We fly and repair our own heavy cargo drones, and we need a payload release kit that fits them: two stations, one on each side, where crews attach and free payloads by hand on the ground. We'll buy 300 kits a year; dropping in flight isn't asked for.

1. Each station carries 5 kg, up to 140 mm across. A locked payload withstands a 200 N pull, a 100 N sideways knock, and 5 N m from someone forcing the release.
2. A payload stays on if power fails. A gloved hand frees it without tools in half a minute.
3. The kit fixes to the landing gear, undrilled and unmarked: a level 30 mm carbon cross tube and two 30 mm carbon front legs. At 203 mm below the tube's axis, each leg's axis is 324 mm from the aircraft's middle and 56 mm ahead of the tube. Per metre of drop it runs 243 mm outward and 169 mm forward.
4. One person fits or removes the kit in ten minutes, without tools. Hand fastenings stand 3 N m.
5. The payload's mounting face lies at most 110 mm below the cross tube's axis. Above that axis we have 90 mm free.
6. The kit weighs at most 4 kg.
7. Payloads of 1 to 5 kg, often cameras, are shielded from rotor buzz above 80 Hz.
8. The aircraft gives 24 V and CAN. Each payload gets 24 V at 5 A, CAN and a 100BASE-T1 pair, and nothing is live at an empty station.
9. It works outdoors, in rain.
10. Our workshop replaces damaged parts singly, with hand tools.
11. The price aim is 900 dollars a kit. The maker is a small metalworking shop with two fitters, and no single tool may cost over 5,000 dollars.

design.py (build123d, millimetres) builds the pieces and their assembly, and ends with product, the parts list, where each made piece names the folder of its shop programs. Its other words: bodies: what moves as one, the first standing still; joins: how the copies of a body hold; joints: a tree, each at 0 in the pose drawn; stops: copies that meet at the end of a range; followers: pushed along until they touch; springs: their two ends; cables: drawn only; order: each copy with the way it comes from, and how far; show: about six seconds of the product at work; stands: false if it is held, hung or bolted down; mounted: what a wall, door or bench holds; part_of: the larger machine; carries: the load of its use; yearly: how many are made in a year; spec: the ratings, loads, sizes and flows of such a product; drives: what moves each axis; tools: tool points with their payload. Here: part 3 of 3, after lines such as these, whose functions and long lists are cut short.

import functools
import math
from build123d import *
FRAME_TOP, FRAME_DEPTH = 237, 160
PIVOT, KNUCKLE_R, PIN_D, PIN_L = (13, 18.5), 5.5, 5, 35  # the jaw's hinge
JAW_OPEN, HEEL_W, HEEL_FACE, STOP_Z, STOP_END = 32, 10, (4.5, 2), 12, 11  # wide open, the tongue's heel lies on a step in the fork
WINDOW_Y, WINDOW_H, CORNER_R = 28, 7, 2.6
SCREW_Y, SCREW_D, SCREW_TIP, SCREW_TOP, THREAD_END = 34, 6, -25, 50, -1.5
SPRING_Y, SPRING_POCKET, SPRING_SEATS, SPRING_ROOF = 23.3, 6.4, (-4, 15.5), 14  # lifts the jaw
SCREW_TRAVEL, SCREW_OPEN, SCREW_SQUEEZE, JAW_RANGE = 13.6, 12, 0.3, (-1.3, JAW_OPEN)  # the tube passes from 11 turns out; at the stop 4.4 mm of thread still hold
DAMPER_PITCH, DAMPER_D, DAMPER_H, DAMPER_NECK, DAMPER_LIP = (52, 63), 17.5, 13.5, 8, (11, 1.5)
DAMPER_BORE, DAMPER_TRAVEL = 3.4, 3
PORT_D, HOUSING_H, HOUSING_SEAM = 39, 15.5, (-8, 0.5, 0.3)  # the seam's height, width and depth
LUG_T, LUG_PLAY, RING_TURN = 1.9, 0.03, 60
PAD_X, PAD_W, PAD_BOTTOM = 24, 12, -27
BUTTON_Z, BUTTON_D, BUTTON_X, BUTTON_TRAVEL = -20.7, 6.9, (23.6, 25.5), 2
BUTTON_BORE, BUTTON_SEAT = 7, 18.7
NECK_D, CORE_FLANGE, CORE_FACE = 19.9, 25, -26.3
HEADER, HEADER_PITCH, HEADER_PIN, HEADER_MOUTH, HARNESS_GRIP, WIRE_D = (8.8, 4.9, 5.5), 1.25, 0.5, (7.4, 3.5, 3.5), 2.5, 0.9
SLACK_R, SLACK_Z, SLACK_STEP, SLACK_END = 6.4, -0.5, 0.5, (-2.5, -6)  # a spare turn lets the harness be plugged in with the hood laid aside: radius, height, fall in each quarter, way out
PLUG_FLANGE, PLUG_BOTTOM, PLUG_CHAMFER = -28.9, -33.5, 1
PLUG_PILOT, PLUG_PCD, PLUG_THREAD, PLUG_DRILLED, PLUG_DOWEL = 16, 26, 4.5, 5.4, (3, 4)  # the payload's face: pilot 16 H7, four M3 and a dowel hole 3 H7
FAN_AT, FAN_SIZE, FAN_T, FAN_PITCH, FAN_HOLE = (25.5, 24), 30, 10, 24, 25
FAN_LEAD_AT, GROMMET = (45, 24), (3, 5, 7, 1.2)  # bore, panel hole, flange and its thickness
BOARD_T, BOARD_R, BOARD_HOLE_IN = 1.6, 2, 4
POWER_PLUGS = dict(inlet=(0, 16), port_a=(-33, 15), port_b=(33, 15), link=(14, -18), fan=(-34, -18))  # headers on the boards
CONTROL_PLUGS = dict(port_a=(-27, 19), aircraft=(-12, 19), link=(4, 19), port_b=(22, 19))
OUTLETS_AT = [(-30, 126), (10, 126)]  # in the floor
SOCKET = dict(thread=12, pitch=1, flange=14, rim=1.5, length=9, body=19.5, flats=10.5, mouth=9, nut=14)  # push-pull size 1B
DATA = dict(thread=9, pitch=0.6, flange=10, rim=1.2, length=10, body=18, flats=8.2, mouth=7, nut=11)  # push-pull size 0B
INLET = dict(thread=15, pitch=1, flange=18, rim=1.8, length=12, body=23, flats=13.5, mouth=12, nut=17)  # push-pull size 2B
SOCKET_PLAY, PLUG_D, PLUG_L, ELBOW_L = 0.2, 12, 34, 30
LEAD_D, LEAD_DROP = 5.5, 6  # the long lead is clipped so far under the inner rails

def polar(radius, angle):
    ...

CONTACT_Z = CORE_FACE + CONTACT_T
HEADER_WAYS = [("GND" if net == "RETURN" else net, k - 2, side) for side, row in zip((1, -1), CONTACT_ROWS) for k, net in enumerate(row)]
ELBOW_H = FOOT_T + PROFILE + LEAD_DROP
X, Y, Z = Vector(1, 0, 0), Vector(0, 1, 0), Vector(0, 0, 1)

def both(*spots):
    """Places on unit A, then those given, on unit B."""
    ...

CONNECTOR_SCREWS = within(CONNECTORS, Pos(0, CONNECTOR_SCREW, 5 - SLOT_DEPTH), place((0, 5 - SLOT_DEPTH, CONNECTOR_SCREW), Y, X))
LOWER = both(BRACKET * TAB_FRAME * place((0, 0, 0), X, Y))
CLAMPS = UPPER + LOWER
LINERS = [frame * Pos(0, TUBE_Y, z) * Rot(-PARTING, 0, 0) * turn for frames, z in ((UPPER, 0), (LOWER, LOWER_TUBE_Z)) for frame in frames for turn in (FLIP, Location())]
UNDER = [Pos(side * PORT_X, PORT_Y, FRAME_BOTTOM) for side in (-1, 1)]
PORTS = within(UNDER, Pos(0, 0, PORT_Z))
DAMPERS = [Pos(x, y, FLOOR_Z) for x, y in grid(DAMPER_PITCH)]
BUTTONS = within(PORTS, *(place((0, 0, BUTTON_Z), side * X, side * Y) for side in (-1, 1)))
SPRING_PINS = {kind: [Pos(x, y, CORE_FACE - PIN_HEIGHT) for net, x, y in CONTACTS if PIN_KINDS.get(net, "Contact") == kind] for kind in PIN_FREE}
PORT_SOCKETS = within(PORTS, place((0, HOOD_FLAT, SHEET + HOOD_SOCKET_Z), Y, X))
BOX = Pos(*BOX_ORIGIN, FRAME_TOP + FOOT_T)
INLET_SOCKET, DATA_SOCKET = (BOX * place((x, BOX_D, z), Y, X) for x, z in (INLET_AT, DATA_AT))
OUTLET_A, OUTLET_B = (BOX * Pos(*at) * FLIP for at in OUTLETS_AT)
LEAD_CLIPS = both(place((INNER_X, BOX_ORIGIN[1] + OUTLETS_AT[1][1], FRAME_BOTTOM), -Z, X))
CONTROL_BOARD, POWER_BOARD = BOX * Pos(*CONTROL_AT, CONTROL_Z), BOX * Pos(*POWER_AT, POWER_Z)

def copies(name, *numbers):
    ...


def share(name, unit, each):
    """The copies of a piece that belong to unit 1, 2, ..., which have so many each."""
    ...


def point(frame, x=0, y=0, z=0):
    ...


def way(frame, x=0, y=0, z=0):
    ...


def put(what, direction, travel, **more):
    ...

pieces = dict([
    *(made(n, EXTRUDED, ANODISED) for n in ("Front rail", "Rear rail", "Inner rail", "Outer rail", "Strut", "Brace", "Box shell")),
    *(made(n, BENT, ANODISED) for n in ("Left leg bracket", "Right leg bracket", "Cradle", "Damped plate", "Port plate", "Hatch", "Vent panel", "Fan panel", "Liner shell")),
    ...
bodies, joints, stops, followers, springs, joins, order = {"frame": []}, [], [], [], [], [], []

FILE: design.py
def add_clamp(n, name, body, jaw):
    """Clamp n: its screw draws the jaw shut against a spring. Gives the steps that build it."""
    frame = CLAMPS[n - 1]
    screw_, knob, clip, pin, spring, insert = (f"{p}-{n}" for p in ("Clamp screw", "Wing knob", "Screw clip", "Jaw pin", "Jaw spring", "Thread insert"))
    washer, seat, knob_screw = f"Spherical washer-{n}", f"Conical seat-{n}", f"Knob screw-{n}"
    (fixed_liner, jaw_liner), (fixed_shell, jaw_shell) = share("Rubber liner", n, 2), share("Liner shell", n, 2)
    bodies[f"{name} screw"], bodies[f"{name} jaw"] = [screw_, knob, knob_screw, washer, seat, clip], [jaw, jaw_shell, jaw_liner]
    joints.append({"name": f"{name} screw", "type": "screw", "on": "frame", "moves": f"{name} screw", "at": point(frame, 0, SCREW_Y, -WINDOW_H), "axis": way(frame, z=1),
                   "pitch": 1, "range": [-360 * SCREW_SQUEEZE, 360 * SCREW_TRAVEL]})
    joints.append({"name": f"{name} jaw", "type": "hinge", "on": "frame", "moves": f"{name} jaw", "at": point(frame, 0, *PIVOT), "axis": way(frame, x=1), "range": list(JAW_RANGE)})
    followers.append({"joint": f"{name} jaw", "between": [jaw, seat], "toward": 1})
    stops.extend([{"joint": f"{name} jaw", "at": JAW_OPEN, "between": [jaw, body]}, {"joint": f"{name} screw", "at": 360 * SCREW_TRAVEL, "between": [clip, jaw]}])
    springs.append({"copy": spring, "from": ["frame", point(frame, 0, SPRING_Y, SPRING_SEATS[0])], "to": [f"{name} jaw", point(frame, 0, SPRING_Y, SPRING_SEATS[1])]})
    joins.extend([[fixed_shell, body, "glue"], [fixed_liner, fixed_shell, "glue"], [jaw_shell, jaw, "glue"], [jaw_liner, jaw_shell, "glue"],
                  [pin, body, "press"], [clip, screw_, "snap"]])
    up, down, across = way(frame, z=1), way(frame, z=-1), way(frame, x=1)
    into_body, into_jaw = (way(at, z=-1) for at in LINERS[2 * n - 2:2 * n])
    return [{"put": [body]}, put(insert, up, 45), put(fixed_shell, into_body, 45), put(fixed_liner, into_body, 45), put(spring, up, 30),
            {"group": f"{name} jaw", "steps": [{"put": [jaw]}, put(jaw_shell, into_jaw, 30), put(jaw_liner, into_jaw, 30)]}, put(f"@{name} jaw", up, 30), put(pin, across, 40),
            {"group": f"{name} screw", "steps": [{"put": [screw_]}, put(knob, up, 25), put(knob_screw, up, 15), put(washer, down, 50), put(seat, down, 50)]},
            put(f"@{name} screw", up, 65), put(clip, way(frame, x=-1), 30)]


def add_port(n, unit):
    """The damped port of unit n. Gives the steps that build it on its cradle."""
    frame, damped, ring, plug = PORTS[n - 1], f"damped plate {unit}", f"lock ring {unit}", f"payload {unit}"
    cradle, spider, plate, hood, housing, core, board, header_, harness, socket, hood_seal, core_seal, lock, payload, seal, pin_board = (f"{p}-{n}" for p in (
        "Cradle", "Damped plate", "Port plate", "Port hood", "Port housing", "Port core", "Contact board", "Contact header", "Harness plug", "Port socket", "Hood seal", "Core seal",
        "Lock ring", "Payload plug", "Face seal", "Pin board"))
    balls, bumpers, retainers, posts = share("Damper ball", n, 4), share("Post bumper", n, 4), share("Damper retainer", n, 2), share("Post", n, 4)
    upper, lower, port_screws, core_screws, board_screws = (share(p, n, k) for p, k in (("Upper post screw", 4), ("Lower post screw", 4), ("Port screw", 3), ("Core screw", 4), ("Contact screw", 2)))
    (core_dowel, hood_dowel), pins = share("Port dowel", n, 2), [p for kind, spots in SPRING_PINS.items() for p in share(f"{kind} pin", n, len(spots))]
    bodies[damped] = [spider, plate, hood, housing, core, board, header_, harness, socket, hood_seal, core_seal, core_dowel, hood_dowel, f"Lead plug-{n + 1}",
                      *posts, *upper, *lower, *port_screws, *core_screws, *board_screws]
    bodies[ring], bodies[plug] = [lock], [payload, seal, pin_board, *pins]
    pressed = {f"button {unit}{k}": BUTTON_TRAVEL for k in (1, 2)}
    joints.append({"name": damped, "type": "slide", "on": "frame", "moves": damped, "at": point(frame), "axis": [0, 0, 1], "range": [-DAMPER_TRAVEL, DAMPER_TRAVEL], "holds_by": [balls[0], spider]})  # it also sways 2 mm each way
    joints.append({"name": ring, "type": "hinge", "on": damped, "moves": ring, "at": point(frame, z=BUTTON_Z), "axis": [0, 0, 1], "range": [0, RING_TURN], "after": pressed,
                   "holds_by": [f"Catch pin-{2 * n}", housing]})
    joints.append({"name": plug, "type": "slide", "on": damped, "moves": plug, "at": point(frame, z=CORE_FACE), "axis": [0, 0, -1], "range": [0, 60], "comes_out": True})
    followers.append({"joint": plug, "between": [payload, lock], "toward": 1})  # it hangs on the ring's lugs, and drops once they have turned away
    stops.extend([{"joint": damped, "at": -DAMPER_TRAVEL, "between": [posts[0], bumpers[0]]}, {"joint": damped, "at": DAMPER_TRAVEL, "between": [hood, cradle]},
                  {"joint": ring, "at": RING_TURN, "between": [f"Catch pin-{2 * n}", housing]}])
    springs.extend({"copy": ball, "from": ["frame", point(UNDER[n - 1] * at)], "to": [damped, point(UNDER[n - 1] * at, z=DAMPER_H)]} for ball, at in zip(balls, DAMPERS))
    joins.extend([*([rubber, cradle, "snap"] for rubber in balls + bumpers), [retainers[0], balls[0], "press"], [retainers[1], balls[3], "press"],
                  [core_dowel, core, "press"], [hood_dowel, housing, "press"], [header_, board, "solder"], [harness, header_, "press"],
                  [pin_board, payload, "glue"], *([pin, pin_board, "solder"] for pin in pins)])
    buttons = []
    for k, name in enumerate(pressed, 2 * n - 1):
        at, (button, pin, spring) = BUTTONS[k - 1], (f"{p}-{k}" for p in ("Release button", "Catch pin", "Button spring"))
        bodies[name] = [button, pin]
        bodies[ring].append(spring)
        joints.append({"name": name, "type": "slide", "on": ring, "moves": name, "at": point(at, z=PAD_X), "axis": way(at, z=-1), "range": [0, BUTTON_TRAVEL]})
        stops.extend({"joint": name, "at": end, "between": [pin, lock]} for end in (0, BUTTON_TRAVEL))
        springs.append({"copy": spring, "from": [ring, point(at, z=BUTTON_SEAT)], "to": [name, point(at, z=BUTTON_X[0])]})
        joins.append([pin, button, "press"])
        buttons += [put(spring, way(at, z=1), 12), put(button, way(at, z=1), 15), put(pin, Z, 12)]
    port = [{"put": [core]}, put(core_dowel, Z, 8),
            {"group": f"contacts {unit}", "steps": [{"put": [board]}, put(header_, Z, 5)]}, put(f"@contacts {unit}", -Z, 12), put(board_screws, -Z, 10),
            {"group": plug, "steps": [{"put": [pin_board]}, put(pins, Z, 5), put(payload, -Z, 12), put(seal, Z, 10)]}, put(f"@{plug}", -Z, 15),
            put(lock, Z, 25, turn={"at": point(frame), "axis": [0, 0, 1], "angle": RING_TURN}), *buttons,
            put(core_seal, Z, 8), put(housing, Z, 12), put(core_screws, Z, 25), put(hood_dowel, Z, 8), put(hood_seal, Z, 8), put(plate, Z, 10), put(harness, Z, 30),
            {"group": f"hood {unit}", "steps": [{"put": [hood]}, put(socket, Y, 25)]}, put(f"@hood {unit}", Z, 12), put(port_screws, Z, 25)]  # the socket comes with its harness on it
    return [{"put": [cradle]}, put(bumpers, Z, 10), put(balls, Z, 10),
            {"group": damped, "steps": [{"put": [spider]}, put(posts, -Z, 10), put(upper, Z, 12)]}, put(f"@{damped}", Z, 40), put(retainers, -Z, 30),
            {"group": f"port {unit}", "steps": port}, put(f"@port {unit}", -Z, 30), put(lower, -Z, 12)]

def add_unit(n, unit, side, hand):
    out = side * X
    front, rear, inner, outer, strut, brace = (f"{p}-{n}" for p in ("Front rail", "Rear rail", "Inner rail", "Outer rail", "Strut", "Brace"))
    ends, caps, corners, grubs = share("End screw", n, 5), share("End cap", n, 5), share("Corner connector", n, 4), share("Connector screw", n, 8)
    brace_nuts, brace_screws, bracket_nuts = share("Brace nut", n, 2), share("Brace screw", n, 2), share("Bracket nut", n, 2)
    nuts = share("Cradle nut", n, 4)
    inner_front, inner_ear, outer_front, outer_ear = nuts if side > 0 else nuts[2:] + nuts[:2]
    joins.extend([cap, rail, "press"] for cap, rail in zip(caps, (front, rear, outer, outer, strut)))
    joins.append([f"Lead clip-{n}", inner, "clamp"])
    order.extend([
        put(inner, Z, 25), put(inner_ear, -Y, 40), put(f"Lead clip-{n}", Y, 25), put(corners[0], -Y, 30), put(corners[1], Y, 30), put(ends[0], -Y, 15), put(ends[1], Y, 15),
        put(front, out, 55), put(rear, out, 80), put(corners[2:], out, 30), put(ends[2:4], out, 15), put(outer, Y, FRAME_DEPTH + 10),
        *(put(grub, way(at, z=1), 10) for grub, at in zip(grubs, both(*CONNECTOR_SCREWS)[8 * n - 8:])),
        put(outer_front, -out, 170), put(inner_front, -out, 55), put(outer_ear, -Y, 60), put(brace_nuts[0], -Y, 30),
        *([put(copies("Foot nut", 1, 2), -out, 150), put(copies("Foot nut", 3, 4), -out, 60)] if n == 1 else []),
        {"group": f"strut {unit}", "steps": [{"put": [strut]}, put(ends[4], Z, 15), put(brace_nuts[1], -Z, 110), put(bracket_nuts[1], -Z, 55), put(bracket_nuts[0], -Z, 25)]},
        put(f"@strut {unit}", Y, 95),
        {"group": f"upper clamp {unit}", "steps": add_clamp(n, f"upper {unit}", f"Upper clamp body-{n}", f"Upper jaw-{n}")},
        put(f"@upper clamp {unit}", Y, 20), put(share("Upper clamp bolt", n, 2), -Y, 35),
        {"group": f"cradle {unit}", "steps": add_port(n, unit)}, put(f"@cradle {unit}", -Z, 12),
        put(share("Cradle washer", n, 4), -Z, 8), put(share("Cradle screw", n, 4), -Z, 12),
        put(brace, (-Y - Z).normalized(), 30), put(brace_screws[0], -Z, 30), put(brace_screws[1], -Y, 30),
        {"group": f"lower clamp {unit}", "steps": add_clamp(n + 2, f"lower {unit}", f"{hand} lower body-1", f"Lower jaw-{n}")
            + [put(f"{hand} leg bracket-1", way(LOWER[n - 1], y=-1), 15), put(f"Lower clamp bolt-{n}", way(LOWER[n - 1], y=-1), 15)]},
        put(f"@lower clamp {unit}", Y, 30), put(share("Bracket screw", n, 2), Y, 12),
        put(caps[:2], -out, 8), put(caps[2], -Y, 8), put(caps[3], Y, 8), put(caps[4], -Z, 5)])


add_unit(1, "A", -1, "Left")
add_unit(2, "B", 1, "Right")

standoffs = share("Long standoff", 1, 4) + share("Short standoff", 1, 4)
joins += [*([s, "Box shell-1", "press"] for s in standoffs), *([nut, "Fan panel-1", "press"] for nut in share("Fan nut", 1, 4)),
          ["Grommet-1", "Fan panel-1", "snap"], ["Lid pad-1", "Lid-1", "glue"], ["Vent mesh-1", "Vent panel-1", "glue"], ["Service cap-1", "Vent panel-1", "snap"],
          ["Lead plug-1", "Outlet socket-1", "press"], ["Elbow plug-1", "Outlet socket-2", "press"],
          ["Lead plug-2", "Port socket-1", "press"], ["Lead plug-3", "Port socket-2", "press"]]  # the plugs latch, and let go when their sleeve is pulled
order += [
    put(share("Box foot", 1, 4), Z, 10), put(share("Foot screw", 1, 4), Z, 15),
    {"group": "shell", "steps": [{"put": ["Box shell-1"]}, put(standoffs, -Z, 20), put(share("Outlet socket", 1, 2), -Z, 25), put(share("Outlet nut", 1, 2), Z, 22),
                                 put(["Inlet socket-1", "Data socket-1"], Y, 28), put(["Inlet nut-1", "Data nut-1"], -Y, 28)]},
    put("@shell", Z, 20), put(share("Box washer", 1, 4), Z, 50), put(share("Box screw", 1, 4), Z, 50), put(["Control board-1", "Power board-1"], Z, 45), put(share("Board screw", 1, 8), Z, 45),
    {"group": "fan", "steps": [{"put": ["Fan panel-1"]}, put(share("Fan nut", 1, 4), X, 8), put("Grommet-1", X, 8), put("Fan-1", -X, 10), put("Fan cowl-1", -X, 15), put(share("Fan screw", 1, 4), -X, 25)]},
    {"group": "vents", "steps": [{"put": ["Vent panel-1"]}, put("Vent mesh-1", -X, 5), put("Service cap-1", X, 5)]},
    put("@fan", -X, 15), put("@vents", X, 10), put(copies("Panel screw", 1, 2, 3, 4, 5), X, 12), put(copies("Panel screw", 7, 8, 9, 10, 11), -X, 12),
    {"group": "lid", "steps": [{"put": ["Lid-1"]}, put("Lid bar-1", -Z, 10), put(share("Lid screw", 1, 2), -Z, 15), put("Lid pad-1", Z, 10)]},
    put("@lid", Z, 15), put("Panel screw-6", X, 12), put("Panel screw-12", -X, 12), put("Hatch-1", -Y, 10), put(share("Hatch screw", 1, 4), -Y, 10),
    put(["Lead plug-1", "Elbow plug-1"], -Z, 12), put(["Lead plug-2", "Lead plug-3"], Y, 12)]


def lead(d, colour, *stations):
    return {"d": d, "finish": f"{colour} rubber", "through": [[body, at, list(direction)] for body, at, direction in stations]}


def in_box(x, y, z, direction):
    return "frame", point(BOX, x, y, z), direction


def header(board, at, direction, dx=0):
    return "frame", point(board, at[0] + dx, at[1], BOARD_T), direction


def behind(socket, size, dx=0, dy=0):
    return "frame", point(socket, dx, dy, -size["body"]), way(socket, z=-1)


def harness(unit, socket, port):
    """The wires from a port's socket to its crimp plug, and the header's pins from there to the contact board; supply and ground are doubled."""
    cups = {"+24V": (-1.9, 0, "red"), "GND": (1.9, 0, "black"), "PRESENT": (0, 0, "white"), "CANH": (-1, -1.7, "yellow"), "CANL": (-1, 1.7, "green"), "ETH_P": (1, -1.7, "blue"), "ETH_N": (1, 1.7, "grey")}
    for net, x, y in HEADER_WAYS:
        dx, dy, colour = cups[net]
        x, y = x * HEADER_PITCH, y * HEADER_PITCH / 2
        turn = [(point(port, *polar(SLACK_R + 0.75 * x, 90 * k), SLACK_Z - k * SLACK_STEP - y), t) for k, t in enumerate((Y, -X, (-Y - Z / 2).normalized()))]
        stations = ((point(socket, dx, dy, -SOCKET["body"]), -Y), (point(port, (dx + x) / 2, -6.8 - y, 4.5), -Z), *turn,
                    (point(port, 0.75 * x, SLACK_END[0], SLACK_END[1] - y), (X + Y - 1.5 * Z).normalized()),
                    (point(port, x, y, -HOUSING_H), -Z), (point(port, x, y, CONTACT_Z + HEADER[2]), -Z))
        yield lead(WIRE_D, colour, *((f"damped plate {unit}", *station) for station in stations))
        yield {**lead(HEADER_PIN, colour, *((f"damped plate {unit}", point(port, x, y, CONTACT_Z + z), -Z) for z in (HEADER[2], 0))), "finish": "gold"}


# Supply: 24 V from the aircraft (inlet socket, 10 A) to the power board, by a 15 A fuse, with a surge diode behind it.
#   Port A, port B: 24 V 5 A each, by a 6.3 A fuse and a high-side switch, to the outlet sockets, and by a seven-core lead to each port.
#   The control board switches a port on 40 ms after its presence loop closes, and off within 1 ms when it opens; the supply pins part 0.5 mm later, dead.
#   5 V 0.5 A: step-down module on the power board, by a blocking diode and the link lead to the control board, which makes its own 3.3 V. Fan: 24 V 0.05 A, from the power board.
#   CAN: the aircraft and each port have a bus of their own, with a transceiver for 60 V and a surge diode; the control board passes the messages on, and powers a port's transceiver only while its presence loop is closed.
#   Both boards are varnished, with their headers and the USB socket masked.
#   Service port: USB-C on the control board, with a TVS array on its data pair and its 5 V.
#   Video and data: one 100BASE-T1 pair runs from each port, through the box, to the data socket. The lock is mechanical: there is no motor, brake or stop button.
#   Leads A and B hang slack across the dampers; B is clipped under both inner rails. The aircraft brings its own leads to inlet and data socket
cables = [
    *(lead(2.4, colour, behind(INLET_SOCKET, INLET, dx, -2), in_box(dx - 8, 106 - dx, 36, X), header(POWER_BOARD, POWER_PLUGS["inlet"], -Z, dx)) for colour, dx in (("red", 2.5), ("black", -2.5))),
    *(lead(1.8, colour, behind(OUTLET_B, SOCKET, -dx, -1.5), in_box(22 + 1.5 * dx, 117 + dx, 36, (X - 0.6 * Y).normalized()), header(POWER_BOARD, POWER_PLUGS["port_b"], -Z, 2 * dx)) for colour, dx in (("red", -1), ("black", 1))),
    *(lead(1.8, colour, behind(OUTLET_A, SOCKET, -dx, -1), in_box(OUTLETS_AT[0][0] + 1.5 * dx, 117.5, 35, -Y), header(POWER_BOARD, POWER_PLUGS["port_a"], -Z, 2 * dx)) for colour, dx in (("red", -1), ("black", 1))),
    lead(2, "grey", behind(INLET_SOCKET, INLET, 0, 3), in_box(-2, 75, 34, -Y), header(CONTROL_BOARD, CONTROL_PLUGS["aircraft"], -Z)),
    lead(2, "grey", behind(OUTLET_B, SOCKET, 1.5, 1), in_box(10, 112, 36, -Y), in_box(36, 72, 35, -Y), header(CONTROL_BOARD, CONTROL_PLUGS["port_b"], -Z)),
    lead(2, "grey", behind(OUTLET_A, SOCKET, 1.5, 1.5), in_box(-31, 112, 39, -Y), in_box(-12, 72, 35, -Y), header(CONTROL_BOARD, CONTROL_PLUGS["port_a"], -Z)),
    lead(1.6, "blue", behind(OUTLET_A, SOCKET, -1.5, 1.5), in_box(-15, 126, 42, X), in_box(25, 108, 40, X), ("frame", point(DATA_SOCKET, 1, 0, -DATA["body"]), Y)),
    lead(1.6, "blue", behind(OUTLET_B, SOCKET, -1.5, 1), in_box(16, 119, 31, -Y), in_box(25, 111, 30, X), ("frame", point(DATA_SOCKET, -1, 0, -DATA["body"]), Y)),
    lead(2.6, "grey", header(POWER_BOARD, POWER_PLUGS["link"], Z), in_box(17.5, 65, 34, -Y), header(CONTROL_BOARD, CONTROL_PLUGS["link"], -Z)),
    *(lead(1, colour, in_box(-66, FAN_AT[0] + FAN_SIZE / 2, FAN_AT[1] + dz, Y), in_box(-61.5, FAN_LEAD_AT[0], FAN_LEAD_AT[1] + dz, X), in_box(-56, FAN_LEAD_AT[0], FAN_LEAD_AT[1] + dz, X),
           in_box(-44, 64, 27 + dz, Y), header(POWER_BOARD, POWER_PLUGS["fan"], -Z, dx)) for colour, dz, dx in (("red", -0.6, -1), ("black", 0.6, 1))),
    lead(LEAD_D, "black", ("frame", point(OUTLET_A, z=PLUG_L), -Z), ("frame", point(PORT_SOCKETS[0], 0, 2, PLUG_L + 15), -Y), ("damped plate A", point(PORT_SOCKETS[0], z=PLUG_L), -Y)),
    lead(LEAD_D, "black", ("frame", point(OUTLET_B, -ELBOW_L, 0, ELBOW_H), X), *(("frame", point(clip, z=LEAD_DROP), X) for clip in LEAD_CLIPS),
         ("frame", point(PORT_SOCKETS[1], -30, -8, PLUG_L + 42), X), ("damped plate B", point(PORT_SOCKETS[1], z=PLUG_L), -Y)),
    *(wire for unit, socket, port in zip("AB", PORT_SOCKETS, PORTS) for wire in harness(unit, socket, port)),
]

BUTTON_JOINTS, CLAMP_SCREWS = [f"button {u}{k}" for u in "AB" for k in (1, 2)], [f"{c} {u} screw" for c in ("upper", "lower") for u in "AB"]


def on_both(joint, value):
    return {f"{joint} {u}": value for u in "AB"}


product = {
    "name": "Drone payload release kit",
    "yearly": 300,
    "pieces": pieces, "bodies": bodies, "joins": joins, "joints": joints, "stops": stops, "followers": followers, "springs": springs, "drives": [],
    "cables": cables, "order": order,
    "stands": False, "mounted": copies("Upper clamp body", 1, 2), "part_of": "cargo drone",  # the aircraft's legs hold the two lower clamps as well
    "tools": [{"on": f"Payload plug-{n}", "at": point(port, z=PLUG_BOTTOM), "payload_kg": 5} for n, port in enumerate(PORTS, 1)],
    "carries": [{"on": [f"Payload plug-{n}"], "newtons": 50} for n in (1, 2)],
    "show": [
        {"move": {s: 360 * SCREW_OPEN for s in CLAMP_SCREWS}, "seconds": 1.2},
        {"move": {s: 0 for s in CLAMP_SCREWS}, "seconds": 1.2},
        {"move": on_both("damped plate", -DAMPER_TRAVEL), "seconds": 0.3},
        {"move": {b: BUTTON_TRAVEL for b in BUTTON_JOINTS}, "seconds": 0.3},
        {"move": on_both("lock ring", RING_TURN), "seconds": 1.5},
        {"move": on_both("damped plate", 0), "seconds": 1},
    ],
    "spec": {
        "grams": 3000,
        "volts": 24, "watts": 240, "mates": [[f"Payload plug-{n}", f"PCD {PLUG_PCD}"] for n in (1, 2)],
        "loads": [{"on": "Payload plug-2", "newtons": 200, "way": [0, 0, -1]},  # a hand pulls at a locked payload
                  {"on": "Port housing-2", "newtons": 100, "way": [0, 1, 0]},  # a knock
                  {"joint": "lock ring B", "newton_metres": 5}, *({"joint": f"{c} B screw", "newton_metres": 3} for c in ("upper", "lower"))],
    },
}
